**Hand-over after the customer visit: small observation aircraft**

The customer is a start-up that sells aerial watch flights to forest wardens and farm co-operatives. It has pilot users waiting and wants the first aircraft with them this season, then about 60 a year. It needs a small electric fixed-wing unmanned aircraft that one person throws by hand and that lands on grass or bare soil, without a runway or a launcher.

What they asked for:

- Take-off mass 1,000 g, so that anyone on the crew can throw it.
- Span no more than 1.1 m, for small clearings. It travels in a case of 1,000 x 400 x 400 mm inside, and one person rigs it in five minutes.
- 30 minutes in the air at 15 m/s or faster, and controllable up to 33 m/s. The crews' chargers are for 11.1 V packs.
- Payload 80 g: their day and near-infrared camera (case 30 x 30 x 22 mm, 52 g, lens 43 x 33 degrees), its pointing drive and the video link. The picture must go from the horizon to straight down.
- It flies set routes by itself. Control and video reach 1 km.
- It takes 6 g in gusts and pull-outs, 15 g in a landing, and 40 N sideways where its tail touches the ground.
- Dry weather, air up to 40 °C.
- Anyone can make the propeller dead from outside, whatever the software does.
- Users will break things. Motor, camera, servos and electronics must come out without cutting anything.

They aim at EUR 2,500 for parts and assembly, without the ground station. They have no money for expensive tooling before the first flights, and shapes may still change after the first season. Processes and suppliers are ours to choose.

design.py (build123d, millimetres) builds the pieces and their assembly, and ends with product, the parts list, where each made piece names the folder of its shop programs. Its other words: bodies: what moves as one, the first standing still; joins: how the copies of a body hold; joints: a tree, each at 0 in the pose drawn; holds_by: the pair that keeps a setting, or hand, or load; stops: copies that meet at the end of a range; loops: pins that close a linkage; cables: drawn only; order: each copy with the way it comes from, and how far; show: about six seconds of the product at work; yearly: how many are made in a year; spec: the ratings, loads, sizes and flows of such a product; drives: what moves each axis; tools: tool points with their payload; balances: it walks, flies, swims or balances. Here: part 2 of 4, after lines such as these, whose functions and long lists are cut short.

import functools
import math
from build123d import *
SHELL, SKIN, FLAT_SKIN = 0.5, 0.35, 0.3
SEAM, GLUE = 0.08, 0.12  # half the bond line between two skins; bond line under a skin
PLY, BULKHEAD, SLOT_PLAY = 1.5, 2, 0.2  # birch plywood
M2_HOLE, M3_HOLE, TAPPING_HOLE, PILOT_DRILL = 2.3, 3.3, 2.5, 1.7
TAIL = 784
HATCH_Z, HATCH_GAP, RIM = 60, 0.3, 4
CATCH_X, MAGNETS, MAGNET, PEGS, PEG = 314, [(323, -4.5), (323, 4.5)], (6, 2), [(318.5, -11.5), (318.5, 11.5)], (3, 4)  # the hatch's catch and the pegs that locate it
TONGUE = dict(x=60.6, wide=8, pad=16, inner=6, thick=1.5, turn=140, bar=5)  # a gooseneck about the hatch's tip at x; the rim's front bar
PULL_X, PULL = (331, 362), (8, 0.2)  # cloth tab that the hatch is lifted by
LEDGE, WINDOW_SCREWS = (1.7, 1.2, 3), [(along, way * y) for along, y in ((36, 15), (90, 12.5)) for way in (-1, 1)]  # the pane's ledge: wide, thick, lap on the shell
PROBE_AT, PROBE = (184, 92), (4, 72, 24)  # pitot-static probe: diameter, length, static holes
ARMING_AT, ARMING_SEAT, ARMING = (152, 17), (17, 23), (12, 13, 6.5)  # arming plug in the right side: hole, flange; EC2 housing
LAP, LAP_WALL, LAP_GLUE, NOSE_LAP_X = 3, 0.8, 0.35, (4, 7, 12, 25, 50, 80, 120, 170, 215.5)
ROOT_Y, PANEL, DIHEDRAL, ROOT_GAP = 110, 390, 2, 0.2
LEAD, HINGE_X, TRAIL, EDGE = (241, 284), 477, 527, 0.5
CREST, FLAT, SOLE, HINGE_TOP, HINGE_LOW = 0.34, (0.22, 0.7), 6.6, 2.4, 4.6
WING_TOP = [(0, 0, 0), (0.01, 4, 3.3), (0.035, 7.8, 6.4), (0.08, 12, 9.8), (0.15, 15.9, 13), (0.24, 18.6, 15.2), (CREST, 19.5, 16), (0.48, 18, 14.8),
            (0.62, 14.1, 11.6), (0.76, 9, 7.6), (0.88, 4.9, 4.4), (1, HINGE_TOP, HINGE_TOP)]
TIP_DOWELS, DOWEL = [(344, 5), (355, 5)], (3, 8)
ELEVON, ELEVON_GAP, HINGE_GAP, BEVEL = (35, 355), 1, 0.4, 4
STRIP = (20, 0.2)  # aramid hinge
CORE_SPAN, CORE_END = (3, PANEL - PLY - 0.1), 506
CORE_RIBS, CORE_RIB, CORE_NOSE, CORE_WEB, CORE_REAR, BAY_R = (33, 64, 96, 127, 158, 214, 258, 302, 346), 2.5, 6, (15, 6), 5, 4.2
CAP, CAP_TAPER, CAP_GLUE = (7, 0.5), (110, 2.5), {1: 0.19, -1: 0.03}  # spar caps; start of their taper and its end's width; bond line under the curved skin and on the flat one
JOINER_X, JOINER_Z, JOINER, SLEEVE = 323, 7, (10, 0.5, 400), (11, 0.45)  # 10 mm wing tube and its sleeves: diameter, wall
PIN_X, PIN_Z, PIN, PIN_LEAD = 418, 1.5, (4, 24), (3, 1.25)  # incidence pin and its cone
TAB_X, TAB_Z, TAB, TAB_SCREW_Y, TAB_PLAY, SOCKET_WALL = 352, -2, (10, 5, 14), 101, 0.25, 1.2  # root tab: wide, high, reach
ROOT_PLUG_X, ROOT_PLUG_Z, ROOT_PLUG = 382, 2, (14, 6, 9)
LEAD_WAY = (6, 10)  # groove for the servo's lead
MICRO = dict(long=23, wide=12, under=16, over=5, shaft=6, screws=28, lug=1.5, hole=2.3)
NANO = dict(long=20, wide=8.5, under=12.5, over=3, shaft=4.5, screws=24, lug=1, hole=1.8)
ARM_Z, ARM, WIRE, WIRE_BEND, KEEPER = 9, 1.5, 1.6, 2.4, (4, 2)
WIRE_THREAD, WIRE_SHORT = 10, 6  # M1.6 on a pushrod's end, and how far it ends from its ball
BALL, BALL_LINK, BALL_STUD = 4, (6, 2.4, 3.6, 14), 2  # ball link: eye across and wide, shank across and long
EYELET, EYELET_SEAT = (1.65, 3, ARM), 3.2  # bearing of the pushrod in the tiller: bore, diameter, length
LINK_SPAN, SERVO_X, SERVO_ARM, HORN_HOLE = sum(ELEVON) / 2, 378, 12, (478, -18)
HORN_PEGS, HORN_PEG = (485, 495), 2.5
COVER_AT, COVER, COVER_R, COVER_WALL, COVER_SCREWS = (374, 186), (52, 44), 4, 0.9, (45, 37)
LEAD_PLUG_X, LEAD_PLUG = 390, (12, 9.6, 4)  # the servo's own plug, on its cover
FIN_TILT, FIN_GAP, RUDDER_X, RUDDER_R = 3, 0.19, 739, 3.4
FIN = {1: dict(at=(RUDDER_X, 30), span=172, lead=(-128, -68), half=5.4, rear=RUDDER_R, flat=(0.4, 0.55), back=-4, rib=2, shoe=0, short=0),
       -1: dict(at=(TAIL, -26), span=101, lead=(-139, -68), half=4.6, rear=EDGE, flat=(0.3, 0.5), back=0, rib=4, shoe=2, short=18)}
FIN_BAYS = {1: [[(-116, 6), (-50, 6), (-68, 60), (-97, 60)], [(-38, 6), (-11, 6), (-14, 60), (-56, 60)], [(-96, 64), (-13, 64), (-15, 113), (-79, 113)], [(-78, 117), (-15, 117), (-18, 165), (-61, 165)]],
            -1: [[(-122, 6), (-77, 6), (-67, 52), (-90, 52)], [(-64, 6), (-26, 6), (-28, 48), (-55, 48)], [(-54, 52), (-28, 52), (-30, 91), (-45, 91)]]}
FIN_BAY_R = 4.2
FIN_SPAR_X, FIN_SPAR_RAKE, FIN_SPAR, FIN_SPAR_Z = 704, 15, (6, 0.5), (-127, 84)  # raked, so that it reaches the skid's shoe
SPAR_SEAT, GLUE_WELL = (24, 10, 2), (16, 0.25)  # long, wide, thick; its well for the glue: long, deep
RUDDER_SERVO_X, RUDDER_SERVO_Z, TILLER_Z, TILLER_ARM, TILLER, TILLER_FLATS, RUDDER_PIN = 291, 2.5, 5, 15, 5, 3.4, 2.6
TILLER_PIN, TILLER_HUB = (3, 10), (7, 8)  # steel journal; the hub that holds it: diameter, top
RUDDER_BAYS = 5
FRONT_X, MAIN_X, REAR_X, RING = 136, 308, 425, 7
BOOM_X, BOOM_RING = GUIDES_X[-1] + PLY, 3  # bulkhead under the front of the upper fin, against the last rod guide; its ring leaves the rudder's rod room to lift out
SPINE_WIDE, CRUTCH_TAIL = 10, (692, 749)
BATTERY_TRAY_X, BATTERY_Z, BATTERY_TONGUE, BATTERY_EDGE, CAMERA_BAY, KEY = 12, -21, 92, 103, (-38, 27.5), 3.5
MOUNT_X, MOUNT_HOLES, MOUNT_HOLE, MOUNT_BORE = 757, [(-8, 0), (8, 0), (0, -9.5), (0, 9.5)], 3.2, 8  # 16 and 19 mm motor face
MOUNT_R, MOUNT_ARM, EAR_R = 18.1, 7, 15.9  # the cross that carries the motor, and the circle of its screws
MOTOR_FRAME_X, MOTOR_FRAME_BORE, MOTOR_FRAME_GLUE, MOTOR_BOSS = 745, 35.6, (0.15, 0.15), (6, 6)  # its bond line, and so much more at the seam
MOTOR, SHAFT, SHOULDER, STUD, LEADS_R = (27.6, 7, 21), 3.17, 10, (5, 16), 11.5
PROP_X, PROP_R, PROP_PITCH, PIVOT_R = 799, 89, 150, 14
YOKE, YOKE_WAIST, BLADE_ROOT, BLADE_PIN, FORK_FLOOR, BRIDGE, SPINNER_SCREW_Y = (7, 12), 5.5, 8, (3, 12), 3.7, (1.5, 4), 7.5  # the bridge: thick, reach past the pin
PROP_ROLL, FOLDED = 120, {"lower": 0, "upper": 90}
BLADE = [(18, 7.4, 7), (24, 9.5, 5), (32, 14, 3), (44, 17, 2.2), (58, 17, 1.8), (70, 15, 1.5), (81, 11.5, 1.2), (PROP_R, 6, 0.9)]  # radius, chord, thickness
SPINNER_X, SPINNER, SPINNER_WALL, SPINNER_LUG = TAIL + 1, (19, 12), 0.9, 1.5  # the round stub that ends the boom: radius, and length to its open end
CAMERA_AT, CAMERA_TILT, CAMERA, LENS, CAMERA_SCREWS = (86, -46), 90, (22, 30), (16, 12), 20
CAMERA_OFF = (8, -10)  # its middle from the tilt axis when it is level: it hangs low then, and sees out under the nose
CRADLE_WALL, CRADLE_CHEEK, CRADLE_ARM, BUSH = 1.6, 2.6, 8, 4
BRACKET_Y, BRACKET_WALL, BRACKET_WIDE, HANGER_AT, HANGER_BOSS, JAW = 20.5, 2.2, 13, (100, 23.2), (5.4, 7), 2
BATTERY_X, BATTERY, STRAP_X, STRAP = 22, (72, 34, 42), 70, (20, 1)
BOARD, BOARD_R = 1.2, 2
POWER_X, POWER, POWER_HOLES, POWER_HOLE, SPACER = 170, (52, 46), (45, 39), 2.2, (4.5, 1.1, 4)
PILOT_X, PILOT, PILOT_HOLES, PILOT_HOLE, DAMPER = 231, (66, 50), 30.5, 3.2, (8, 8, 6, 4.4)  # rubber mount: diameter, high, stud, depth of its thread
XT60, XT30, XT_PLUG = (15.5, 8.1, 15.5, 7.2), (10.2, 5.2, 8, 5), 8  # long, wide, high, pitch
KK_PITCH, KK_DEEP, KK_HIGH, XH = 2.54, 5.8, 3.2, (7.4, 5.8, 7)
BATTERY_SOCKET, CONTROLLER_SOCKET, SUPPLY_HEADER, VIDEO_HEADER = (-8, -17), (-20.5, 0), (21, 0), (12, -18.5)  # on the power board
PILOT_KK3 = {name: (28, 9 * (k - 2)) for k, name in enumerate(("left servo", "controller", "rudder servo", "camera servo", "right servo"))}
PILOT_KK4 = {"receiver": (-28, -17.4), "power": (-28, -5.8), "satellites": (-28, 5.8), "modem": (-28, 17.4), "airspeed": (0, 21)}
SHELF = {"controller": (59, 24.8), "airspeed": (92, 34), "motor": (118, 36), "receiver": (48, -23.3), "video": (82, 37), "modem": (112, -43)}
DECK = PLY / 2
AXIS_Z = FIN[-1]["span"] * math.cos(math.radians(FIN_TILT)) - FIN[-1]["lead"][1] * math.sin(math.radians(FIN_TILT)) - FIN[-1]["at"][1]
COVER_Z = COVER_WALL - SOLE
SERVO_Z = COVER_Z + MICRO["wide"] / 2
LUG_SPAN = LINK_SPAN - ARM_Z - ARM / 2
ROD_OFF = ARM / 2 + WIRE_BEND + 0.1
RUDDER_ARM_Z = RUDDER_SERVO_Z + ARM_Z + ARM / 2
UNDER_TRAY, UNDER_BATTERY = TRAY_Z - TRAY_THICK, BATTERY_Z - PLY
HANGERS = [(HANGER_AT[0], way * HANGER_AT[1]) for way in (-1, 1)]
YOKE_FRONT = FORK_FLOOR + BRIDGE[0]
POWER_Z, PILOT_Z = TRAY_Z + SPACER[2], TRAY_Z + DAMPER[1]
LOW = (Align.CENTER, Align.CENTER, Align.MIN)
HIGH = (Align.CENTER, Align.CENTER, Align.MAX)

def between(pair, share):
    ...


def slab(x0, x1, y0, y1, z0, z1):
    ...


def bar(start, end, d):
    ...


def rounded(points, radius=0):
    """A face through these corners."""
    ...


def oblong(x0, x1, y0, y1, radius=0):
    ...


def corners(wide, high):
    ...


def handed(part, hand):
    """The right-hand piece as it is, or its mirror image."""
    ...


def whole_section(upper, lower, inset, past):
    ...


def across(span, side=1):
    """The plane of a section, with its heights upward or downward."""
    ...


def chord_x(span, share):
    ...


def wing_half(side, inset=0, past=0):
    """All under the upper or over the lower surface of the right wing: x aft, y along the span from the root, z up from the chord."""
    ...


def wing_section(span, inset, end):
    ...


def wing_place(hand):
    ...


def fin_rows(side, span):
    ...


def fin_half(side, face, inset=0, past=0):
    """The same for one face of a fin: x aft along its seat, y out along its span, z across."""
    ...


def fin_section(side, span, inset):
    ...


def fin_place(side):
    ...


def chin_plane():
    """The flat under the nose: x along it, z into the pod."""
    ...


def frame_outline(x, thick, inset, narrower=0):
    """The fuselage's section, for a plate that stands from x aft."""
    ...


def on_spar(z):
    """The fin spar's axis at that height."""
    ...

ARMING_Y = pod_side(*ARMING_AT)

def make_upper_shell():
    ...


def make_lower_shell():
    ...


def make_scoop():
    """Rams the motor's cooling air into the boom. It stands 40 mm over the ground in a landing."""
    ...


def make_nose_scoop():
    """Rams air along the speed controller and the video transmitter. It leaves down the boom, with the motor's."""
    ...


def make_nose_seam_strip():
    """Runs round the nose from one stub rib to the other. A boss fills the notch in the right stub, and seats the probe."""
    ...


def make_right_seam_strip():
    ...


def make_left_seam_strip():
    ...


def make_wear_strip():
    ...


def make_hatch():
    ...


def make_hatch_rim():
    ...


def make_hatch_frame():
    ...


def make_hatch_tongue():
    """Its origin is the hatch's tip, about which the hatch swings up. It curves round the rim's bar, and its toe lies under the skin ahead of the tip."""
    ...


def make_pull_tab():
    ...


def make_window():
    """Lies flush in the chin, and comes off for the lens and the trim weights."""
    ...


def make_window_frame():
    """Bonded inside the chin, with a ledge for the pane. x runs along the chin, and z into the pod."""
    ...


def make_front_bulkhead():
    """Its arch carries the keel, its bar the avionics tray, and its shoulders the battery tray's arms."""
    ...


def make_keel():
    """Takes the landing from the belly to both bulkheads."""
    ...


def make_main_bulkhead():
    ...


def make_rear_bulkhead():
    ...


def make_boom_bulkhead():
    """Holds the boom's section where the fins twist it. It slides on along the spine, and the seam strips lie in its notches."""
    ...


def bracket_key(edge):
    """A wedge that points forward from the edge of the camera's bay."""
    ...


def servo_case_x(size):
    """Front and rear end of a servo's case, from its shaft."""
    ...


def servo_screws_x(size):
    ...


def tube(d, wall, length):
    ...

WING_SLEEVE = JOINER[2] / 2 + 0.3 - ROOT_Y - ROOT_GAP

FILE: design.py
def make_tip_rib():
    with BuildPart() as rib:
        with BuildSketch():
            add(Face(wing_section(PANEL, SKIN + GLUE, TRAIL - 9)))
            with Locations(TIP_DOWELS):
                Circle(DOWEL[0] / 2 + 0.05, mode=Mode.SUBTRACT)
        extrude(amount=PLY)
    return rib.part


def make_root_tab():
    """Reaches from the wing into the stub, where the wing screw holds it. Its origin is on the screw."""
    shoulder = ROOT_Y + ROOT_GAP + BULKHEAD - TAB_SCREW_Y
    with BuildPart() as tab:
        add(slab(-TAB[0] / 2, TAB[0] / 2, ROOT_Y - TAB[2] - TAB_SCREW_Y, shoulder, 0, TAB[1]))
        chamfer(tab.faces().sort_by(Axis.Y)[0].edges(), 0.8)
        add(slab(-TAB[0] / 2 - 4, TAB[0] / 2 + 4, shoulder, shoulder + 1.5, -2, TAB[1] + 2))
        Cylinder(2, 4, align=LOW, mode=Mode.SUBTRACT)
        Cylinder(1.7, TAB[1], align=LOW, mode=Mode.SUBTRACT)
    return tab.part


def make_tab_socket():
    """Its spigot sits in the stub rib; the tab has play all round in it, and a lead-in."""
    mouth, half, low, high = ROOT_Y - TAB_SCREW_Y, TAB[0] / 2 + TAB_PLAY, -TAB_PLAY, TAB[1] + TAB_PLAY
    with BuildPart() as socket:
        add(slab(-half - SOCKET_WALL, half + SOCKET_WALL, -5, mouth, low - SOCKET_WALL, high + SOCKET_WALL))
        add(slab(-half - 4, half + 4, mouth - BULKHEAD - 1.2, mouth - BULKHEAD, -2, high + 4))
        add(slab(-half - SOCKET_WALL, half + SOCKET_WALL, -5, mouth - BULKHEAD, -2, low))
        add(slab(-half, half, -6, mouth, low, high), mode=Mode.SUBTRACT)
        chamfer(socket.faces().sort_by(Axis.Y)[-1].inner_wires()[0].edges(), 0.4)
        Cylinder(1.7, 2, align=HIGH, mode=Mode.SUBTRACT)
    return socket.part


NOTCH = (HINGE_X - HINGE_GAP, TRAIL + 10, *ELEVON)
NOTCH_R = 1.5


def servo_opening(play):
    return oblong(COVER_AT[0] - COVER[0] / 2 - play, COVER_AT[0] + COVER[0] / 2 + play, COVER_AT[1] - COVER[1] / 2 - play, COVER_AT[1] + COVER[1] / 2 + play, COVER_R + play)


def wing_skin(side, hand):
    with BuildPart() as skin:
        add(wing_half(side))
        split(bisect_by=Plane.XY.offset(side * SEAM), keep=Keep.TOP if side > 0 else Keep.BOTTOM)
        add(wing_half(side, SKIN, 4), mode=Mode.SUBTRACT)
        add(wing_place(1).inverse() * slab(200, 600, ROOT_Y - 20, ROOT_Y + ROOT_GAP, -40, 40), mode=Mode.SUBTRACT)
        extrude(oblong(*NOTCH, NOTCH_R), 30, both=True, mode=Mode.SUBTRACT)
        if side < 0:
            extrude(servo_opening(0.3), -30, mode=Mode.SUBTRACT)
    return handed(skin.part, hand)


def make_right_upper_skin():
    return wing_skin(1, 1)


def make_right_lower_skin():
    return wing_skin(-1, 1)


def make_left_upper_skin():
    return wing_skin(1, -1)


def make_left_lower_skin():
    return wing_skin(-1, -1)


def wing_core_blank():
    return Solid.make_loft([across(span) * wing_section(span, SKIN + GLUE, CORE_END) for span in CORE_SPAN], ruled=True)


def wing_bays():
    edges = [CORE_SPAN[0] + 3, *(span + way * CORE_RIB / 2 for span in CORE_RIBS for way in (-1, 1)), CORE_SPAN[1] - 4]
    bays = []
    for inner, outer in zip(edges[::2], edges[1::2]):
        web = CORE_WEB[inner > WING_SLEEVE] / 2
        spar = lambda span: (chord_x(span, CREST) if inner > WING_SLEEVE else JOINER_X) - web
        bays.append([(chord_x(inner, 0) + CORE_NOSE, inner), (spar(inner), inner), (spar(outer), outer), (chord_x(outer, 0) + CORE_NOSE, outer)])
        rear, pin = HINGE_X - CORE_REAR, [(PIN_X - 8, inner - 20), (PIN_X - 8, inner + 9), (HINGE_X - CORE_REAR, inner + 9)]
        root = [(JOINER_X + web, inner - 20), *pin] if inner < CORE_RIBS[0] else [(chord_x(inner, CREST) + web, inner), (rear, inner)]
        bays.append([*root, (rear, outer), (chord_x(outer, CREST) + web, outer)])
    return [rounded(bay, BAY_R) for bay in bays]


def cap_place(side, hand=1):
    """Where a spar cap lies: z along it, y down."""
    ends = [Vector(chord_x(span, CREST), hand * span, (between(next(row[1:] for row in WING_TOP if row[0] == CREST), span / PANEL) if side > 0 else -SOLE) - side * (SKIN + CAP_GLUE[side] + CAP[1] / 2))
            for span in (CORE_SPAN[0] + 0.5, CORE_SPAN[1])]
    way = ends[1] - ends[0]
    return Plane(ends[0], x_dir=(way.Y, -way.X, 0), z_dir=way).location


CAP_LONG = CORE_SPAN[1] - CORE_SPAN[0]


def make_spar_cap():
    side = [(CAP[0] / 2, 0), (CAP[0] / 2, CAP_TAPER[0]), (CAP_TAPER[1] / 2, CAP_LONG)]
    with BuildPart() as cap:
        extrude(rounded([*side, *((-x, y) for x, y in side[::-1])]), CAP[1])
    return cap.part


def wing_core_holes():
    """Start, end and diameter of the holes for sleeve, incidence pin and tip dowels."""
    into = lambda x, y, z: (wing_place(1).inverse() * Pos(x, y, z)).position
    return [(into(JOINER_X, ROOT_Y + 2, JOINER_Z), into(JOINER_X, JOINER[2] / 2 + 0.4, JOINER_Z), SLEEVE[0] + 0.1),
            (into(PIN_X, ROOT_Y + 2, PIN_Z), into(PIN_X, ROOT_Y + PIN[1] / 2 + 0.5, PIN_Z), PIN[0] + 0.1),
            *((Vector(x, PANEL - 1, z), Vector(x, PANEL - DOWEL[1], z), DOWEL[0] + 0.1) for x, z in TIP_DOWELS)]


LEAD_GROOVE = (ROOT_PLUG_X - LEAD_WAY[0] / 2, ROOT_PLUG_X + LEAD_WAY[0] / 2, CORE_RIBS[0] - 10, CORE_RIBS[4] + 10)


def wing_core(hand):
    with BuildPart() as core:
        add(wing_core_blank())
        for outline in (*wing_bays(), oblong(*NOTCH, NOTCH_R)):
            extrude(outline, 30, both=True, mode=Mode.SUBTRACT)
        for side in (1, -1):
            add(cap_place(side) * slab(-CAP[0] / 2 - 0.1, CAP[0] / 2 + 0.1, side * (CAP[1] / 2 + 0.05), -side * 5, -5, CAP_LONG + 5), mode=Mode.SUBTRACT)
        add(slab(*LEAD_GROOVE, -10, LEAD_WAY[1] - SOLE), mode=Mode.SUBTRACT)
        add([bar(*hole) for hole in wing_core_holes()], mode=Mode.SUBTRACT)
    return handed(core.part, hand)


def make_right_wing_core():
    return wing_core(1)


def make_left_wing_core():
    return wing_core(-1)


ELEVON_LONG = ELEVON[1] - ELEVON[0] - 2 * ELEVON_GAP


def elevon_z(side, x, inset=0):
    """Height of the elevon's upper or lower face."""
    return side * (between((HINGE_TOP if side > 0 else HINGE_LOW, FLAT_SKIN + SEAM), (x - HINGE_X) / (TRAIL - HINGE_X)) - inset)


def elevon_face(side, x, inset):
    """A plane that lies so far under that face, from x aft, in the middle of the span; z points up."""
    way = Vector(1, 0, elevon_z(side, x + 1) - elevon_z(side, x))
    return Plane((x, 0, elevon_z(side, x, inset)), x_dir=way, z_dir=(-way.Z, 0, 1)).location


def elevon_profile():
    """A wedge, bevelled under the hinge."""
    inset, front, end = FLAT_SKIN + 0.1, HINGE_X + HINGE_GAP, TRAIL - 28
    return [(x, elevon_z(side, x, inset)) for side, x in ((1, front), (-1, HINGE_X + BEVEL), (-1, end), (1, end))]


def make_elevon_core():
    with BuildPart() as core:
        with BuildSketch(Plane.XZ):
            add(rounded(elevon_profile()))
        extrude(amount=ELEVON_LONG / 2, both=True)
        add([bar((x, 0, -10), (x, 0, 10), HORN_PEG + 0.1) for x in HORN_PEGS], mode=Mode.SUBTRACT)
    return core.part


def make_elevon_upper_skin():
    with BuildPart() as skin:
        extrude(oblong(0, TRAIL - HINGE_X - HINGE_GAP, -ELEVON_LONG / 2, ELEVON_LONG / 2), FLAT_SKIN)
    return skin.part


def make_elevon_lower_skin():
    with BuildPart() as skin:
        with BuildSketch():
            add(oblong(0, TRAIL - HINGE_X - BEVEL, -ELEVON_LONG / 2, ELEVON_LONG / 2))
            with Locations([(x - HINGE_X - BEVEL, 0) for x in HORN_PEGS]):
                Circle(HORN_PEG / 2 + 0.15, mode=Mode.SUBTRACT)
        extrude(amount=FLAT_SKIN)
    return skin.part


def make_hinge_strip():
    with BuildPart() as strip:
        extrude(oblong(-STRIP[0] / 2, STRIP[0] / 2, -ELEVON_LONG / 2, ELEVON_LONG / 2), STRIP[1])
    return strip.part


def make_horn():
    front, rear = HORN_PEGS[0] - 3, HORN_PEGS[1] + 3
    under = lambda x, down: (x, elevon_z(-1, x, -0.05 - down))
    with BuildPart() as horn:
        with BuildSketch(Plane.XZ):
            add(rounded([under(front, 0), under(front, 1), under(rear, 1), under(rear, 0)]))
        extrude(amount=4, both=True)
        with BuildSketch(Plane.XZ):
            add(rounded([under(front, 0.5), (HORN_HOLE[0] - 2.4, HORN_HOLE[1] + 1), (HORN_HOLE[0] + 1.3, HORN_HOLE[1] - 2.2), under(rear - 3, 0.5)]))
            with Locations(HORN_HOLE):
                Circle(2.7)
                Circle(BALL_STUD / 2 + 0.05, mode=Mode.SUBTRACT)
        extrude(amount=ARM / 2, both=True)
        add([bar((x, 0, elevon_z(-1, x, -0.5)), (x, 0, elevon_z(1, x, 1)), HORN_PEG) for x in HORN_PEGS])
    return horn.part


def make_eyelet():
    bore, d, length = EYELET
    with BuildPart() as eyelet:
        Cylinder(d / 2, length)
        chamfer(eyelet.edges().sort_by(Axis.Z)[0], 0.3)
        Cylinder(bore / 2, length, mode=Mode.SUBTRACT)
    return eyelet.part


def make_servo_frame():
    """Bonded on the lower skin, with a ledge that takes the cover flush. Its origin is on the outer face, in the middle."""
    skin = SKIN + CAP_GLUE[-1]
    with BuildPart() as frame:
        with BuildSketch(Plane.XY.offset(skin)):
            RectangleRounded(COVER[0] + 8, COVER[1] + 8, COVER_R + 4)
        extrude(amount=COVER_WALL + 0.9 - skin)
        with BuildSketch():
            RectangleRounded(COVER[0] + 0.6, COVER[1] + 0.6, COVER_R + 0.3)
        extrude(amount=COVER_WALL, mode=Mode.SUBTRACT)
        with BuildSketch():
            RectangleRounded(COVER[0] - 4, COVER[1] - 4, COVER_R)
        extrude(amount=5, mode=Mode.SUBTRACT)
        with Locations([(x, y, COVER_WALL) for x, y in corners(*COVER_SCREWS)]):
            Cylinder(2.4, 4.6, align=LOW)
            Cylinder(0.65, 4.6, align=LOW, mode=Mode.SUBTRACT)
    return frame.part


def servo_cover(hand):
    """Carries the elevon's servo on two posts."""
    with BuildPart() as cover:
        with BuildSketch(Plane.XY.offset(-SOLE)):
            add(servo_opening(0))
            with Locations([(COVER_AT[0] + x, COVER_AT[1] + y) for x, y in corners(*COVER_SCREWS)]):
                Circle(0.95, mode=Mode.SUBTRACT)
            with Locations((SERVO_X, LINK_SPAN)):
                SlotOverall(18, 3.4, mode=Mode.SUBTRACT)
        extrude(amount=COVER_WALL)
        for way, end, screw in zip((-1, 1), servo_case_x(MICRO), servo_screws_x(MICRO)):
            add(slab(SERVO_X + end + way * 0.15, SERVO_X + end + way * 5.5, LUG_SPAN - 6, LUG_SPAN, COVER_Z, SERVO_Z + 3.5))
            add(bar((SERVO_X + screw, LUG_SPAN - 6, SERVO_Z), (SERVO_X + screw, LUG_SPAN, SERVO_Z), PILOT_DRILL), mode=Mode.SUBTRACT)
    return handed(cover.part, hand)


def make_right_servo_cover():
    return servo_cover(1)


def make_left_servo_cover():
    return servo_cover(-1)


ROD_LEG = ROD_OFF + ARM / 2 + 0.2 + KEEPER[1] + 0.6
ARM_HOLE = (SERVO_X, SERVO_Z - SERVO_ARM)
ELEVON_ROD, RUDDER_ROD = Vector(math.dist(ARM_HOLE, HORN_HOLE), 0, 0), Vector(RUDDER_X - RUDDER_SERVO_X, 0, RUDDER_ARM_Z - TILLER_Z)


def pushrod(ball):
    """Hard-drawn wire: a leg that points to -z, and a threaded run toward the ball. Half a turn of the ball link sets it by 0.18 mm."""
    with BuildPart() as rod:
        with BuildLine() as path:
            FilletPolyline((0, 0, -ROD_LEG), (0, 0, 0), ball - ball.normalized() * WIRE_SHORT, radius=WIRE_BEND)
        with BuildSketch(Plane.XY.offset(-ROD_LEG)):
            Circle(WIRE / 2)
        sweep(path=path.line)
    return rod.part


def make_elevon_pushrod():
    return pushrod(ELEVON_ROD)


def make_rudder_pushrod():
    return pushrod(RUDDER_ROD)


# Fins and rudder

def fin_skin(side, face):
    with BuildPart() as skin:
        add(fin_half(side, face))
        split(bisect_by=Plane.XY.offset(face * SEAM), keep=Keep.TOP if face > 0 else Keep.BOTTOM)
        add(fin_half(side, face, SKIN, 4), mode=Mode.SUBTRACT)
    return skin.part


def make_fin_left_skin():
    return fin_skin(1, 1)


def make_fin_right_skin():
    return fin_skin(1, -1)


def make_ventral_right_skin():
    return fin_skin(-1, 1)


def make_ventral_left_skin():
    return fin_skin(-1, -1)


def fin_core_blank(side):
    return Solid.make_loft([across(span) * fin_section(side, span, SKIN + GLUE) for span in (SEAM, FIN[side]["span"] - FIN[side]["rib"] - SEAM)], ruled=True)


def fin_spar_hole(side):
    into = lambda z: (fin_place(side).inverse() * Pos(on_spar(z))).position
    return into(FIN[side]["at"][1]), into(FIN_SPAR_Z[side > 0] + side * 0.2), FIN_SPAR[0] + 0.1


def spar_seat(side):
    """Doubles the shell under a fin, where the spar bears on it. It stands on its two ends, with a well of glue between them."""
    (long, wide, thick), (start, end, d) = SPAR_SEAT, fin_spar_hole(side)
    with BuildPart() as seat:
        with BuildSketch(Plane.XZ.offset(SHELL + GLUE)):
            with Locations((start.X, 0)):
                SlotOverall(long, wide)
        extrude(amount=thick)
        add(slab(start.X - GLUE_WELL[0] / 2, start.X + GLUE_WELL[0] / 2, -SHELL - GLUE - GLUE_WELL[1], 0, -wide, wide), mode=Mode.SUBTRACT)
        add(bar(2 * start - end, end, d + 0.1), mode=Mode.SUBTRACT)
    return seat.part


def make_fin_seat():
    return spar_seat(1)


def make_ventral_seat():
    return spar_seat(-1)


def fin_core(side):
    with BuildPart() as core:
        add(fin_core_blank(side))
        for bay in FIN_BAYS[side]:
            extrude(rounded(bay, FIN_BAY_R), 10, both=True, mode=Mode.SUBTRACT)
        add(bar(*fin_spar_hole(side)), mode=Mode.SUBTRACT)
    return core.part


def make_fin_core():
    return fin_core(1)


def make_ventral_core():
    return fin_core(-1)


def make_ventral_tip():
    """The skid's shoe: it covers the skins' edges, plugs in between them, and sits on the spar's end."""
    span, rib, shoe = (FIN[-1][size] for size in ("span", "rib", "shoe"))
    section = lambda at, inset, short: across(at) * whole_section(fin_rows(-1, at), fin_rows(-1, at), inset, -short)
    with BuildPart() as tip:
        add(Solid.make_loft([section(at, 0, 0) for at in (span - shoe + SEAM, span)], ruled=True))
        add(Solid.make_loft([section(at, SKIN + GLUE, FIN[-1]["short"]) for at in (span - rib, span - shoe + SEAM)], ruled=True))
        add(bar(*fin_spar_hole(-1)), mode=Mode.SUBTRACT)
    return tip.part


def make_fin_tip():
    """Closes the fin, and carries the rudder's upper pivot on its arm."""
    span, thick = FIN[1]["span"], FIN[1]["rib"]
    pivot, down = Vector(-span * math.tan(math.radians(FIN_TILT)), span, 0), (Rot(0, 0, FIN_TILT) * Pos(0, -1, 0)).position
    with BuildPart() as tip:
        with BuildSketch(across(span)):
            add(Face(fin_section(1, span, SKIN + GLUE)))
            with Locations((pivot.X - 3, 0)):
                SlotCenterToCenter(6, 2 * (RUDDER_R - SKIN - GLUE))
        extrude(amount=thick)
        add(bar(pivot + down * (thick / 2), pivot + down * (thick + 5.5), RUDDER_PIN))
    return tip.part


RUDDER_CHORD = TAIL - RUDDER_X
RUDDER_Z = (FIN[1]["at"][1] + 0.8, FIN[1]["at"][1] + (FIN[1]["span"] - FIN[1]["rib"] - 0.5) / math.cos(math.radians(FIN_TILT)))
RUDDER_WEDGE = math.degrees(math.atan((RUDDER_R - FLAT_SKIN - SEAM) / RUDDER_CHORD))


def rudder_outline(x0, x1, low, high):
    """A part of its side view; x counts from the hinge, and top and bottom follow the fin's seat."""
    drop = math.tan(math.radians(FIN_TILT))
    return [(x0, low - x0 * drop), (x1, low - x1 * drop), (x1, high - x1 * drop), (x0, high - x0 * drop)]


def tiller_head(play):
    with BuildSketch() as head:
        Circle(TILLER / 2 + play)
        Rectangle(2 * TILLER, TILLER_FLATS + 2 * play, mode=Mode.INTERSECT)
    return head.sketch


def make_rudder_frame():
    """Round nose, ribs and rear strip, under two flat skins."""
    inner, end, (low, high) = RUDDER_R - FLAT_SKIN - 0.08, RUDDER_CHORD - 9, RUDDER_Z
    thin = inner - end * math.tan(math.radians(RUDDER_WEDGE))
    marks, socket = [between((low + 10, high - 7), k / RUDDER_BAYS) for k in range(RUDDER_BAYS + 1)], tiller_head(0.05)
    with BuildPart() as frame:
        with BuildSketch():
            Circle(RUDDER_R)
            add(oblong(0, 5, -5, 5), mode=Mode.SUBTRACT)
            add(rounded([(0, -inner), (end, -thin), (end, thin), (0, inner)]))
        extrude(amount=high + 5)
        with BuildSketch(Plane.XZ):
            add(rounded(rudder_outline(-5, end + 1, low, high)))
        extrude(amount=5, both=True, mode=Mode.INTERSECT)
        for z0, z1 in zip(marks, marks[1:]):
            with BuildSketch(Plane.XZ):
                add(rounded(rudder_outline(2.5, end - 3.5, z0 + 0.6, z1 - 0.6), 2))
            extrude(amount=5, both=True, mode=Mode.SUBTRACT)
            with BuildSketch(Plane.XY.offset(z0 + 1)):
                with Locations((3, 0)):
                    SlotCenterToCenter(6, 2 * inner - 2.2)
            extrude(amount=z1 - z0 - 2, mode=Mode.SUBTRACT)
        with BuildSketch(Plane.XZ):
            add([rounded(rudder_outline(4.5, end - 3.5, z0, z1), 2) for z0, z1 in ((low + 1.2, marks[0] - 0.6), (marks[-1] + 0.6, high - 1.2))])
        extrude(amount=5, both=True, mode=Mode.SUBTRACT)
        extrude(socket, low + 8, mode=Mode.SUBTRACT)
        add(bar((0, 0, high - 6), (0, 0, high + 1), RUDDER_PIN + 0.25), mode=Mode.SUBTRACT)
    return frame.part


def make_rudder_skin():
    with BuildPart() as skin:
        extrude(rounded(rudder_outline(0.1, RUDDER_CHORD, *RUDDER_Z)), FLAT_SKIN)
    return skin.part


BUSH_FLANGE = 1
TILLER_PIN_Z = DECK + BUSH_FLANGE - TILLER_PIN[1] / 2


def make_tiller():
    """Its steel journal stands in the crutch's bush, and it drives the rudder by two flats."""
    seat, head, (hub, top) = DECK + BUSH_FLANGE + 0.05, tiller_head(0), TILLER_HUB
    with BuildPart() as tiller:
        add([bar((0, 0, seat), (0, 0, top), hub), bar((0, 0, top), (0, 0, RUDDER_Z[0] - 0.2), TILLER)])
        extrude(Plane.XY.offset(RUDDER_Z[0] - 0.2) * head, 7.5)
        chamfer(tiller.faces().sort_by(Axis.Z)[-1].edges(), 0.4)
        with BuildSketch(Plane.XY.offset(TILLER_Z - ARM / 2)):
            add(rounded([(-3.3, 0), (3.3, 0), (2.2, TILLER_ARM), (-2.2, TILLER_ARM)]))
            with Locations((0, TILLER_ARM)):
                Circle(2.6)
                Circle(EYELET_SEAT / 2, mode=Mode.SUBTRACT)
        extrude(amount=ARM)
        add(bar((0, 0, seat), (0, 0, TILLER_PIN_Z + TILLER_PIN[1]), TILLER_PIN[0] + 0.1), mode=Mode.SUBTRACT)
    return tiller.part


def bush(bore, d, length, flange):
    """The flange stands on z = 0, and the sleeve points down."""
    with BuildPart() as piece:
        with BuildSketch(Plane.XZ):
            add(rounded([(bore / 2, -length), (d / 2 - 0.3, -length), (d / 2, 0.3 - length), (d / 2, 0), (flange / 2, 0), (flange / 2, BUSH_FLANGE), (bore / 2, BUSH_FLANGE)]))
        revolve(axis=Axis.Z)
    return piece.part


TILLER_BUSH = (TILLER_PIN[0] + 0.05, 6, 4, 8)
CRADLE_Y = CAMERA[1] / 2 + 0.2 + CRADLE_CHEEK
TRUNNION_Y = BRACKET_Y - 0.3
CAMERA_BUSH = (M2_HOLE, BUSH, BRACKET_WALL + 0.5, BUSH + 3)


def make_tiller_bush():
    return bush(*TILLER_BUSH)


def make_camera_bush():
    return bush(*CAMERA_BUSH)


def make_spacer():
    return tube(*SPACER)


# Propeller drive

EARS = [(-EAR_R, 0), (EAR_R, 0), (0, -EAR_R), (0, EAR_R)]
MOUNT = Plane((MOUNT_X, 0, 0), x_dir=(0, 1, 1), z_dir=(1, 0, 0))  # the motor's face; z is its shaft


def cross(play, reach):
    with BuildSketch() as arms:
        Rectangle(2 * reach, MOUNT_ARM + 2 * play)
        Rectangle(MOUNT_ARM + 2 * play, 2 * reach)
    return arms.face()


def make_motor_bulkhead():
    """Comes out of the boom's end with the motor on it. The air and the motor's leads pass between its arms."""
    arms = cross(0, MOUNT_R + 1)
    with BuildPart() as mount:
        with BuildSketch() as plate:
            add(arms)
            fillet([v for v in plate.vertices() if math.hypot(v.X, v.Y) < MOUNT_ARM], 4)
            Circle(MOUNT_R, mode=Mode.INTERSECT)
            Circle(MOUNT_BORE / 2, mode=Mode.SUBTRACT)
            for places, d in ((MOUNT_HOLES, MOUNT_HOLE), (EARS, M2_HOLE)):
                with Locations(places):
                    Circle(d / 2, mode=Mode.SUBTRACT)
        extrude(amount=BULKHEAD)
    return mount.part


def make_motor_frame():
    """One ring in the boom: it is slotted on the crutch, notched for the motor's cross, and its two tongues lap the seam from there to the tail."""
    (boss, long), seat, inner, notches = MOTOR_BOSS, MOUNT.offset(-BULKHEAD), MOTOR_FRAME_BORE / 2, cross(0.1, 2 * MOUNT_R)
    boom = Solid.make_loft([Plane.YZ.offset(x) * frame_outline(x, 0, SHELL + MOTOR_FRAME_GLUE[0], MOTOR_FRAME_GLUE[1]).outer_wire() for x in (MOTOR_FRAME_X, MOUNT_X + 6, TAIL - 1)])
    with BuildPart() as frame:
        add([slab(MOTOR_FRAME_X, MOUNT_X, -30, 30, -30, 30), slab(MOUNT_X, TAIL, -30, 30, -LAP, LAP)])
        add([bar((MOTOR_FRAME_X, 0, 0), (MOUNT_X, 0, 0), 2 * inner), bar((MOUNT_X, 0, 0), (TAIL, 0, 0), 2 * inner - 1)], mode=Mode.SUBTRACT)
        add([slab(MOTOR_FRAME_X, CRUTCH_TAIL[1] + 1, way * (inner - 1.6), way * 30, -DECK - 1, DECK + 1) for way in (-1, 1)])
        add(slab(MOTOR_FRAME_X, CRUTCH_TAIL[1], -inner, inner, -DECK - 0.1, DECK + 0.1), mode=Mode.SUBTRACT)
        with Locations(seat):
            with Locations(EARS):
                Cylinder(boss / 2, long, align=HIGH)
                Cylinder(1.5, long, align=HIGH, mode=Mode.SUBTRACT)
        extrude(seat * notches, BULKHEAD, mode=Mode.SUBTRACT)
        add(boom, mode=Mode.INTERSECT)
    return frame.part


def make_spinner():
    """Open at its end, where the cooling air leaves. Two lugs centre it on the motor's shoulder. Its origin is the yoke's."""
    start, (radius, length), seat = SPINNER_X - PROP_X, SPINNER, -YOKE_FRONT
    with BuildPart() as spinner:
        with BuildSketch():
            with Locations((start, 0)):
                Circle(radius)
                Circle(radius - SPINNER_WALL, mode=Mode.SUBTRACT)
            add(oblong(start, start + length, 0, radius), mode=Mode.INTERSECT)
        revolve(axis=Axis.X)
        for way in (-1, 1):
            add(slab(seat - SPINNER_LUG, seat, way * (SHOULDER / 2 + 0.15), way * (radius - 2), -YOKE_WAIST / 2, YOKE_WAIST / 2))
            add(bar((start, way * SPINNER_SCREW_Y, 0), (seat, way * SPINNER_SCREW_Y, 0), M2_HOLE), mode=Mode.SUBTRACT)
        add(slab(seat, 0, -radius, radius, -YOKE[1] / 2 - 0.25, YOKE[1] / 2 + 0.25), mode=Mode.SUBTRACT)
    return spinner.part


# Camera

def tilt_arm(play):
    """The outline of the camera servo's arm, along +x."""
    with BuildSketch() as arm:
        Circle(3 + play)
        with Locations((CRADLE_ARM / 2, 0)):
            SlotCenterToCenter(CRADLE_ARM, 3.6 + 2 * play)
    return arm.face()


def make_cradle():
    """y is the tilt axis; the lens points to -x. The servo's arm is bonded in one cheek."""
    (x, z), half = CAMERA_OFF, CAMERA[1] / 2 + 0.2
    back, pocket = x + CAMERA[0] / 2, Plane.XZ.offset(CRADLE_Y) * tilt_arm(0.1)
    with BuildPart() as cradle:
        with BuildSketch(Plane.XZ):
            Circle(4.5)
            add(rounded([(-2, -4), (back - 3, z - half + 2), (back + CRADLE_WALL, z - half + 2), (back + CRADLE_WALL, z + half - 2), (CRADLE_ARM, 4.5), (0, 4.5)]))
            add(rounded([(6, -5), (back - 3, z - 8), (back - 3, -2)], 1.5), mode=Mode.SUBTRACT)
        extrude(amount=CRADLE_Y, both=True)
        add(slab(-10, back, -half, half, -40, 20), mode=Mode.SUBTRACT)
        extrude(pocket, ARM + 0.1, dir=(0, 1, 0), mode=Mode.SUBTRACT)
        add(bar((0, half, 0), (0, TRUNNION_Y, 0), 7))
        add(bar((0, half, 0), (0, TRUNNION_Y, 0), PILOT_DRILL), mode=Mode.SUBTRACT)
        add([bar((back, 0, z + way * CAMERA_SCREWS / 2), (back + 5, 0, z + way * CAMERA_SCREWS / 2), M2_HOLE) for way in (-1, 1)], mode=Mode.SUBTRACT)
        add(bar((back, 0, z), (back + 5, 0, z), 10), mode=Mode.SUBTRACT)
    return cradle.part


def make_camera_bracket():
    """Its origin is on the tilt axis. Its jaws slide on the battery tray's edge, where a wedge centres it, and hold it there for the two screws.
    One cheek carries the servo, the other the bush."""
    (x0, z0), outer, half, (boss, deep) = CAMERA_AT, BRACKET_Y + BRACKET_WALL, BRACKET_WIDE / 2, HANGER_BOSS
    (low, high), screw_x, edge, under, over = (-z for z in servo_case_x(NANO)[::-1]), HANGER_AT[0] - x0, BATTERY_EDGE + 0.1 - x0, UNDER_BATTERY - z0, BATTERY_Z + 0.1 - z0
    with BuildPart() as bracket:
        with BuildSketch(Plane.XZ):
            add(rounded([(-half, low - 6.5), (half, low - 6.5), (edge + 3, under - deep), (edge + 3, under), (-half, under)], 1))
        extrude(amount=outer, both=True)
        add(slab(-20, 30, -BRACKET_Y, BRACKET_Y, -20, under), mode=Mode.SUBTRACT)
        add([slab(screw_x - boss / 2, edge + 3, way * BRACKET_Y, way * (BRACKET_Y + boss), under - deep, over + JAW) for way in (-1, 1)])
        add(slab(edge, edge + 3, -BRACKET_Y, BRACKET_Y, under - 1, over + JAW))
        add(slab(-20, edge, -30, 30, under, over), mode=Mode.SUBTRACT)
        extrude(Plane.XY.offset(under) * bracket_key(edge + 0.1), over + JAW - under)
        add([bar((0, 2 - BRACKET_Y, -z), (0, -BRACKET_Y, -z), 4.4) for z in servo_screws_x(NANO)])
        add(slab(-NANO["wide"] / 2 - 0.25, NANO["wide"] / 2 + 0.25, 0, -outer, low - 0.25, high + 0.25), mode=Mode.SUBTRACT)
        add([bar((0, 0, -z), (0, -outer, -z), 1.3) for z in servo_screws_x(NANO)], mode=Mode.SUBTRACT)
        add(bar((0, BRACKET_Y, 0), (0, outer, 0), BUSH + 0.2), mode=Mode.SUBTRACT)
        for _, y in HANGERS:
            add([bar((screw_x, y, over + JAW), (screw_x, y, over), TAPPING_HOLE), bar((screw_x, y, under), (screw_x, y, under - deep), PILOT_DRILL)], mode=Mode.SUBTRACT)
    return bracket.part


# Boards

def board(size, holes, d):
    with BuildPart() as plate:
        with BuildSketch():
            RectangleRounded(*size, BOARD_R)
            with Locations(corners(*holes)):
                Circle(d / 2, mode=Mode.SUBTRACT)
        extrude(amount=BOARD)
    return plate.part


def make_power_board():
    return board(POWER, POWER_HOLES, POWER_HOLE)


def make_autopilot_board():
    """M3 on the standard 30.5 mm square."""
    return board(PILOT, (PILOT_HOLES, PILOT_HOLES), PILOT_HOLE)


# Bought units and standard parts

def servo_case(size):
    """z is its shaft, and its lugs lie on z = 0."""
    (front, rear), half = servo_case_x(size), size["wide"] / 2
    with BuildPart() as case:
        add(slab(front, rear, -half, half, -size["under"], size["over"]))
        fillet(case.edges().filter_by(Axis.Z), 1)
        with BuildSketch():
            add(oblong(servo_screws_x(size)[0] - 2, servo_screws_x(size)[1] + 2, -half + 0.5, half - 0.5, 1))
            with Locations([(x, 0) for x in servo_screws_x(size)]):
                Circle(size["hole"] / 2, mode=Mode.SUBTRACT)
        extrude(amount=size["lug"])
        Cylinder(half - 0.3, size["over"] + 2.5, align=LOW)
        with Locations((0, 0, 1)):
            Cylinder(2.05, 10, align=LOW, mode=Mode.SUBTRACT)
    return case.part


def servo_output(hole):
    """Its shaft with the arm, which points to +y."""
    with BuildPart() as output:
        add(bar((0, 0, 1.05), (0, 0, ARM_Z), 4))
        add(bar((0, 0, ARM_Z - 1.3), (0, 0, ARM_Z), 6))
        with BuildSketch(Plane.XY.offset(ARM_Z)):
            Circle(3.3)
            add(rounded([(-2.8, 0), (2.8, 0), (1.7, SERVO_ARM), (-1.7, SERVO_ARM)]))
            with Locations((0, SERVO_ARM)):
                Circle(hole / 2 + 1.2)
                Circle(hole / 2 + 0.02, mode=Mode.SUBTRACT)
        extrude(amount=ARM)
    return output.part


def tilt_output():
    """Its shaft with the arm, which points to -x."""
    seat, arm = BRACKET_Y + BRACKET_WALL + NANO["lug"] - CRADLE_Y, Rot(0, 0, 180) * tilt_arm(0)
    with BuildPart() as output:
        add(bar((0, 0, 1.05), (0, 0, seat), 4))
        extrude(Plane.XY.offset(seat) * arm, ARM, dir=(0, 0, 1))
    return output.part

def ball_link():
    """Its eye lies round the origin, and its shank points to -x."""
    eye, wide, shank, long = BALL_LINK
    with BuildPart() as link:
        Cylinder(eye / 2, wide)
        add(bar((-eye / 2 + 0.5, 0, 0), (-long, 0, 0), shank))
        Sphere(BALL / 2 + 0.02, mode=Mode.SUBTRACT)
        add(bar((1.5 - WIRE_SHORT, 0, 0), (-long, 0, 0), WIRE), mode=Mode.SUBTRACT)
    return link.part


def link_ball():
    """Its collar stands on the horn or arm, and its stud points to -z."""
    collar = ARM / 2 - ROD_OFF
    with BuildPart() as ball:
        Sphere(BALL / 2)
        add([bar((0, 0, 0), (0, 0, collar - ARM - 2.5), BALL_STUD), bar((0, 0, collar), (0, 0, collar + 0.5), 3.5)])
    return ball.part


def motor_stator():
    """z is its shaft, and its face lies on z = 0."""
    d, base, can = MOTOR
    with BuildPart() as stator:
        Cylinder(d / 2, base, align=LOW)
        chamfer(stator.edges().sort_by(Axis.Z)[0], 1)
        Cylinder(11, base + can - 4, align=LOW)
        Cylinder(SHAFT / 2 + 0.02, base + can, align=LOW, mode=Mode.SUBTRACT)
        with Locations(MOUNT_HOLES):
            Cylinder(1.5, 5, align=LOW, mode=Mode.SUBTRACT)
        with PolarLocations(8, 4, 45):
            Cylinder(2, base + can, align=LOW, mode=Mode.SUBTRACT)
    return stator.part


YOKE_SEAT = PROP_X - YOKE_FRONT - MOUNT_X


def motor_rotor():
    """The nut clamps the yoke on its shoulder, whose face is knurled"""
    d, base, can = MOTOR
    with BuildPart() as rotor:
        add(bar((0, 0, base + 0.5), (0, 0, base + 0.5 + can), d))
        chamfer(rotor.edges().sort_by(Axis.Z)[-1], 2)
        add(bar((0, 0, base), (0, 0, base + can - 3.9), 22.6), mode=Mode.SUBTRACT)
        with PolarLocations(8.2, 5):
            Cylinder(2.5, 60, mode=Mode.SUBTRACT)
        add([bar((0, 0, base + can), (0, 0, -1), SHAFT), bar((0, 0, -0.05), (0, 0, -0.65), 6)])
        add([bar((0, 0, base + can), (0, 0, YOKE_SEAT), SHOULDER), bar((0, 0, YOKE_SEAT), (0, 0, YOKE_SEAT + STUD[1]), STUD[0])])
    return rotor.part


def yoke():
    """x is the shaft. A bridge across the front of each fork stops its blade when square to the shaft, and the fork's floor stops it when folded aft."""
    (thick, wide), end, floor, fork = YOKE, PIVOT_R + BRIDGE[1], PIVOT_R - FORK_FLOOR, BLADE_ROOT / 2 + 0.1
    with BuildPart() as hub:
        add(slab(-YOKE_FRONT, thick / 2, -end, end, -wide / 2, wide / 2))
        fillet(hub.faces().sort_by(Axis.X)[-1].edges().filter_by(Axis.Z), thick / 2)
        for way in (-1, 1):
            add(slab(-FORK_FLOOR, thick, way * floor, way * end, -fork, fork), mode=Mode.SUBTRACT)
            add([slab(-thick, thick, way * 4.5, way * (floor - 1.5), z * YOKE_WAIST / 2, z * wide) for z in (-1, 1)], mode=Mode.SUBTRACT)
            add([bar((0, way * PIVOT_R, -wide), (0, way * PIVOT_R, wide), BLADE_PIN[0] - 0.03), bar((-thick, way * SPINNER_SCREW_Y, 0), (0, way * SPINNER_SCREW_Y, 0), 2)], mode=Mode.SUBTRACT)
        add(bar((-thick, 0, 0), (thick, 0, 0), STUD[0] + 0.04), mode=Mode.SUBTRACT)
    return hub.part


def blade_section(radius, chord, thick):
    """At the angle that the pitch asks: round at the root, a cambered aerofoil further out. The leading edge points to +z and forward, and the convex back faces forward."""
    formed = min((radius - BLADE[0][0]) / (BLADE[2][0] - BLADE[0][0]), 1)
    angle = math.atan(PROP_PITCH / (2 * math.pi * radius))
    plane = Plane((0, radius - PIVOT_R, 0), x_dir=(-math.sin(angle), 0, math.cos(angle)), z_dir=(0, 1, 0))
    turns = [2 * math.pi * k / 16 for k in range(16)]
    points = [(chord / 2 * math.cos(t), thick / 2 * math.sin(t) * (1 + formed * (0.65 * math.cos(t) - 0.14)) - 0.04 * formed * chord * math.sin(t) ** 2) for t in turns]
    return plane * Wire([Edge.make_spline(points, periodic=True, parameters=list(range(17)))])


def blade():
    """z is its pin, y its radius when it is swung out. 8 mm root on a 3 mm pin."""
    shank, eye = FORK_FLOOR - 0.03, FORK_FLOOR - 0.2
    with BuildPart() as piece:
        with BuildSketch():
            Circle(eye)
            add(rounded([(-eye, 0), (eye, 0), (shank, 2.5), (shank, 5), (-shank, 5), (-shank, 2.5)]))
        extrude(amount=BLADE_ROOT / 2, both=True)
        Cylinder(BLADE_PIN[0] / 2 + 0.03, BLADE_ROOT, mode=Mode.SUBTRACT)
        add(Solid.make_loft([blade_section(*row) for row in BLADE]))
    return piece.part


def camera_module():
    with BuildPart() as camera:
        Box(CAMERA[0], CAMERA[1], CAMERA[1])
        fillet(camera.edges().filter_by(Axis.X), 2)
        add(bar((0, 0, 0), (-CAMERA[0] / 2 - LENS[1], 0, 0), LENS[0]))
        add(bar((-CAMERA[0] / 2 - LENS[1] + 1, 0, 0), (-CAMERA[0] / 2 - LENS[1], 0, 0), LENS[0] - 3), mode=Mode.SUBTRACT)
        add([bar((CAMERA[0] / 2, 0, z), (CAMERA[0] / 2 - 5, 0, z), 2) for z in (-CAMERA_SCREWS / 2, CAMERA_SCREWS / 2)], mode=Mode.SUBTRACT)
    return camera.part


def module(long, wide, high, aerial=0, nipples=0):
    """A cased or sleeved unit, with its aerial upright or its two hose nipples aft."""
    with BuildPart() as unit:
        Box(long, wide, high, align=LOW)
        fillet(unit.edges().filter_by(Axis.X), min(high / 4, wide / 6, 2))
        if aerial:
            add(bar((long / 2 - 4, 0, 1), (long / 2 - 4, 0, aerial), 3))
        if nipples:
            add([bar((0, y, high / 2), (long / 2 + nipples, y, high / 2), 2.2) for y in (-3, 3)])
    return unit.part


def probe():
    """Its tip is on the origin. The middle tube leads the total pressure aft; the ring of holes leads the static pressure to the side nipple."""
    d, length, static = PROBE
    with BuildPart() as piece:
        add(bar((0, 0, 0), (length, 0, 0), d))
        fillet(piece.edges().sort_by(Axis.X)[0], d / 3)
        add([bar((length, 0, 0), (length + 6, 0, 0), 2.2), bar((length - 3, 0, 0), (length - 3, -8, 0), 2.2)])
        add([bar((0, 0, 0), (length + 6, 0, 0), 1), bar((length - 3, -1, 0), (length - 3, -8, 0), 1)], mode=Mode.SUBTRACT)
        add([bar((static, y, z), (static, 3 * y, 3 * z), 0.6) for y, z in corners(1.6, 1.6)], mode=Mode.SUBTRACT)
    return piece.part


def battery_strap():
    half, top = BATTERY[1] / 2, DECK + BATTERY[2]
    with BuildPart() as strap:
        with BuildSketch(Plane.YZ):
            add(oblong(-half - STRAP[1], half + STRAP[1], -DECK - STRAP[1], top + STRAP[1], 1.2))
            add(oblong(-half, half, -DECK, top, 0.2), mode=Mode.SUBTRACT)
        extrude(amount=STRAP[0] / 2, both=True)
    return strap.part


def xt_shape(size, inset):
    """The end with the cut corners, toward -x, is minus."""
    long, wide = size[0] / 2 - inset, size[1] / 2 - inset
    return rounded([(long, -wide), (wide * 0.6 - long, -wide), (-long, -wide * 0.4), (-long, wide * 0.4), (wide * 0.6 - long, wide), (long, wide)])


def xt_socket(size):
    with BuildPart() as socket:
        extrude(xt_shape(size, 0), size[2])
        extrude(Plane.XY.offset(size[2] / 2) * xt_shape(size, 0.6), size[2], mode=Mode.SUBTRACT)
    return socket.part


def xt_plug(size):
    with BuildPart() as plug:
        extrude(Plane.XY.offset(size[2] / 2 + 0.2) * xt_shape(size, 0.58), size[2] / 2 - 0.2)
        extrude(Plane.XY.offset(size[2]) * xt_shape(size, 0), XT_PLUG)
    return plug.part


def xh_connector(plug):
    """JST XH with two pins: a shroud, and a plug whose rib keys it."""
    (long, wide, high), wall = XH, 0.8 - 0.02 * plug
    with BuildPart() as half:
        if not plug:
            Box(long, wide, high, align=LOW)
        add([slab(wall - long / 2, long / 2 - wall, wall - wide / 2, wide / 2 - wall, 2, high + 2.8), slab(-1, 1, 0, wide / 2, 2, high + 2.8)], mode=Mode.ADD if plug else Mode.SUBTRACT)
    return half.part


def line_connector(size, plug):
    """Its face lies on x = 0, and its top on z = 0; one side is cut off as a key."""
    (long, wide, high), way = size, 1 if plug else -1
    shape = lambda w, h: Plane.YZ * Pos(0, -high / 2) * rounded([(-w, -h), (w - 0.6 * h, -h), (w, -0.4 * h), (w, 0.4 * h), (w - 0.6 * h, h), (-w, h)])
    with BuildPart() as half:
        extrude(shape(wide / 2, high / 2), way * long)
        extrude(shape(wide / 2 - 0.6 + 0.02 * plug, high / 2 - 0.6 + 0.02 * plug), -5 if plug else -5.3, mode=Mode.ADD if plug else Mode.SUBTRACT)
    return half.part


def arming_plug():
    body = line_connector(ARMING, True)
    with BuildPart() as plug:
        add(body)
        with BuildSketch(Plane.XY.offset(-ARMING[2] / 2)):
            with Locations((ARMING[0] + 2.5, 0)):
                Circle(5.5)
                Circle(3, mode=Mode.SUBTRACT)
        extrude(amount=1.4, both=True)
    return plug.part


def kk_socket(pins):
    """A 2.54 mm header with its friction lock; the row lies along x."""
    half = pins * KK_PITCH / 2
    with BuildPart() as socket:
        add([slab(-half, half, -KK_DEEP / 2, KK_DEEP / 2, 0, KK_HIGH), slab(-half + 1, half - 1, KK_DEEP / 2 - 1, KK_DEEP / 2, 0, 11)])
        with GridLocations(KK_PITCH, 1, pins, 1):
            Box(0.64, 0.64, 10.5, align=LOW)
    return socket.part


def kk_plug(pins):
    half = pins * KK_PITCH / 2
    with BuildPart() as plug:
        add(slab(-half, half, -KK_DEEP / 2, KK_DEEP / 2 - 1, KK_HIGH, KK_HIGH + 12.5))
        with GridLocations(KK_PITCH, 1, pins, 1):
            Box(0.6, 0.6, 11, align=LOW, mode=Mode.SUBTRACT)
    return plug.part


def root_connector(plug):
    """Its face lies on y = 0 and its body to +y; two corners of its nose are cut off as a key. Nose and mouth have a lead-in.
    The socket's contact block floats by 0.5 in its flange"""
    (wide, high, deep), key = ROOT_PLUG, 1.5
    nose = lambda w, h: Plane.XZ * rounded([(-w, -h), (w, -h), (w, h - key), (w - key, h), (key - w, h), (-w, h - key)])
    with BuildPart() as half:
        add([slab(-wide / 2, wide / 2, 0, deep, -high / 2, high / 2), slab(-wide / 2 - 2, wide / 2 + 2, BULKHEAD, BULKHEAD + 1, -high / 2 - 1, high / 2 + 1)])
        if plug:
            extrude(nose(wide / 2 - 1.2, high / 2 - 1.2), 5)
            chamfer(half.faces().sort_by(Axis.Y)[0].edges(), 0.6)
        else:
            extrude(nose(wide / 2 - 1.1, high / 2 - 1.1), -5.5, mode=Mode.SUBTRACT)
            chamfer(half.faces().sort_by(Axis.Y)[0].inner_wires()[0].edges(), 0.6)
    return half.part


def damper():
    d, high, stud, deep = DAMPER
    with BuildPart() as mount:
        Cylinder(d / 2, high, align=LOW)
        Cylinder(1.5, stud, align=HIGH)
        add(bar((0, 0, high), (0, 0, high - deep), 3), mode=Mode.SUBTRACT)
    return mount.part


def screw(d, length, head, high, point=0):
    """Its origin is under the head."""
    tip = [(0, -length), (0.2, -length), (d / 2, point - length)] if point else [(0, -length), (0.38 * d, -length), (d / 2, 0.12 * d - length)]
    with BuildPart() as piece:
        with BuildSketch(Plane.XZ):
            add(rounded([*tip, (d / 2, 0), *([(head / 2, 0), (head / 2, 0.35 * high), (0.3 * head, high)] if head else []), (0, high)]))
        revolve(axis=Axis.Z)
        with BuildSketch(Plane.XY.offset(high)):
            RegularPolygon(0.32 * d, 6)
        extrude(amount=-max(0.6 * high, 1), mode=Mode.SUBTRACT)
    return piece.part


def dowel(d, length):
    with BuildPart() as pin:
        Cylinder(d / 2, length, align=LOW)
        chamfer(pin.edges().filter_by(GeomType.CIRCLE), d / 10)
    return pin.part


def insert(d):
    with BuildPart() as piece:
        Cylinder(d / 2 + 0.5, 4, align=HIGH)
        Cylinder(d / 2, 4, align=HIGH, mode=Mode.SUBTRACT)
    return piece.part


def nut(d, flats, high):
    with BuildPart() as piece:
        with BuildSketch():
            RegularPolygon(flats / 2, 6, major_radius=False)
            Circle(d / 2, mode=Mode.SUBTRACT)
        extrude(amount=high)
    return piece.part


# Places

def at(point, z_dir=(0, 0, 1), x_dir=None):
    return Plane(point, x_dir=x_dir or ((0, 1, 0) if abs(z_dir[0]) > 0.9 else (1, 0, 0)), z_dir=z_dir).location


AIR = Location((0, 0, AXIS_Z))
HANDS = (-1, 1)  # left, right
WING = {hand: AIR * wing_place(hand) for hand in HANDS}
FINS = {side: AIR * fin_place(side) for side in (1, -1)}
ELEVONS = [WING[hand] * Pos(0, hand * LINK_SPAN, 0) for hand in HANDS]
CHIN_FLAT = AIR * chin_plane().location
EYE = AIR * Pos(CAMERA_AT[0], 0, CAMERA_AT[1])
CRADLE = EYE * Rot(0, -CAMERA_TILT, 0)
CAMERA_BODY = CRADLE * Pos(CAMERA_OFF[0], 0, CAMERA_OFF[1])
HUB = AIR * Location((PROP_X, 0, 0), (PROP_ROLL, 0, 0))
FORKS = {"lower": HUB * Rot(180, 0, 0) * Pos(0, PIVOT_R, 0), "upper": HUB * Pos(0, PIVOT_R, 0)}
ENGINE = AIR * MOUNT.location
POST = AIR * Pos(RUDDER_X, 0, 0)
SPAR_UP = (on_spar(1) - on_spar(0)).normalized()
RUDDER_SERVO = AIR * Pos(RUDDER_SERVO_X, TILLER_ARM - SERVO_ARM, RUDDER_SERVO_Z)
CAMERA_SERVO = EYE * at((0, -BRACKET_Y - BRACKET_WALL - NANO["lug"], 0), (0, 1, 0), (0, 0, -1))
ARMING_FACE = AIR * Location((ARMING_AT[0], ARMING_Y - 2, ARMING_AT[1] + ARMING[2] / 2), 90)
ON_SHELF = {name: AIR * Pos(x, y, BATTERY_Z) for name, (x, y) in SHELF.items()}
WING_SERVO = {hand: WING[hand] * at((SERVO_X, hand * LUG_SPAN, SERVO_Z), (0, hand, 0)) for hand in HANDS}
LEAD_PLUGS = [WING[hand] * at((LEAD_PLUG_X, hand * COVER_AT[1], COVER_Z + LEAD_PLUG[1] / 2), (-1, 0, 0), (0, hand, 0)) for hand in HANDS]
ROD_WAY = (HORN_HOLE[0] - ARM_HOLE[0], 0, HORN_HOLE[1] - ARM_HOLE[1])
RODS = [*((WING[hand] * at((ARM_HOLE[0], hand * (LINK_SPAN + ROD_OFF), ARM_HOLE[1]), (0, hand, 0), ROD_WAY), ELEVON_ROD) for hand in HANDS),
        (POST * Location((0, TILLER_ARM, TILLER_Z + ROD_OFF), 180), RUDDER_ROD)]
LINKS = [place * Plane(ball, x_dir=ball, z_dir=(-ball.Z, 0, ball.X)).location for place, ball in RODS]
BALLS = [place * Pos(ball) for place, ball in RODS]
ON_POWER, ON_PILOT = AIR * Pos(POWER_X, 0, POWER_Z + BOARD), AIR * Pos(PILOT_X, 0, PILOT_Z + BOARD)
row_turn = lambda x, y: 90 if abs(x) > abs(y) else 0
on_board = lambda top, x, y: top * Location((x, y, 0), row_turn(x, y))
XT60_AT, XT30_AT, XH_AT = on_board(ON_POWER, *BATTERY_SOCKET), on_board(ON_POWER, *CONTROLLER_SOCKET), on_board(ON_POWER, *VIDEO_HEADER) * Pos(0, 0.5, 0)
KK3_AT = {name: on_board(ON_PILOT, *place) for name, place in PILOT_KK3.items()}
KK4_AT = {"autopilot": on_board(ON_POWER, *SUPPLY_HEADER), **{name: on_board(ON_PILOT, *place) for name, place in PILOT_KK4.items()}}

if __name__ == "__main__":
    standing = lambda x: AIR * Plane.YZ.offset(x).location
    lengthwise = lambda y, thick: AIR * Plane.XZ.offset(-y - thick / 2).location
    spanwise = lambda x, y, z, hand=1: AIR * at((x, hand * y, z), (0, hand, 0))
    at_root = lambda x, y, z, hand, out=1: AIR * Location((x, hand * y, z), 0 if hand * out > 0 else 180)
    keeper, wing_servo, plug3, plug4, socket3, socket4 = tube(KEEPER[0], (KEEPER[0] - WIRE + 0.07) / 2, KEEPER[1]), servo_case(MICRO), kk_plug(3), kk_plug(4), kk_socket(3), kk_socket(4)
    m2x5, m2x10, m3x5, m3x6 = screw(2, 5, 4, 1.6), screw(2, 10, 4, 1.6), screw(3, 5, 5.7, 1.65), screw(3, 6, 5.7, 1.65)
    tapping, long_tapping, small_tapping = screw(2.2, 6.5, 4.2, 1.8, 1.8), screw(2.2, 9.5, 4.2, 1.8, 1.8), screw(1.7, 5, 3.2, 1.4, 1.4)
    copies = lambda piece, places: [place * piece for place in places]
    down, power_holes, pilot_holes = (0, 0, -1), [(POWER_X + x, y) for x, y in corners(*POWER_HOLES)], [(PILOT_X + x, y) for x, y in corners(PILOT_HOLES, PILOT_HOLES)]
    assembly = Compound(children=[
        AIR * make_lower_shell(),  # Lower shell-1
        AIR * make_upper_shell(),  # Upper shell-1
        AIR * make_nose_seam_strip(),  # Nose seam strip-1
        AIR * make_left_seam_strip(),  # Left seam strip-1
        AIR * make_right_seam_strip(),  # Right seam strip-1
        CHIN_FLAT * make_window_frame(),  # Window frame-1
        CHIN_FLAT * make_window(),  # Window-1
        *copies(small_tapping, [CHIN_FLAT * at((x, y, 0), down) for x, y in WINDOW_SCREWS]),  # Window screw
        AIR * make_scoop(),  # Scoop-1
        AIR * make_nose_scoop(),  # Nose scoop-1
        AIR * make_wear_strip(),  # Wear strip-1
        AIR * Pos(0, 0, HATCH_Z - PLY) * make_hatch_rim(),  # Hatch rim-1
        AIR * make_hatch(),  # Hatch-1
        AIR * Pos(0, 0, HATCH_Z + HATCH_GAP) * make_hatch_frame(),  # Hatch frame-1
        AIR * Pos(TONGUE["x"], 0, HATCH_Z + HATCH_GAP) * make_hatch_tongue(),  # Hatch tongue-1
        AIR * Pos(0, 0, HATCH_Z + HATCH_GAP - PULL[1]) * make_pull_tab(),  # Pull tab-1
        *copies(tube(MAGNET[0], 0, MAGNET[1]), [AIR * Pos(x, y, HATCH_Z + HATCH_GAP / 2 - down_by) for down_by in (MAGNET[1], 0) for x, y in MAGNETS]),  # Magnet
        *copies(dowel(*PEG), [AIR * Pos(x, y, HATCH_Z + HATCH_GAP + PLY - PEG[1]) for x, y in PEGS]),  # Hatch peg
        standing(FRONT_X) * make_front_bulkhead(),  # Front bulkhead-1
        standing(MAIN_X) * make_main_bulkhead(),  # Main bulkhead-1
        standing(REAR_X) * make_rear_bulkhead(),  # Rear bulkhead-1
        standing(BOOM_X) * make_boom_bulkhead(),  # Boom bulkhead-1
        lengthwise(0, PLY) * make_keel(),  # Keel-1
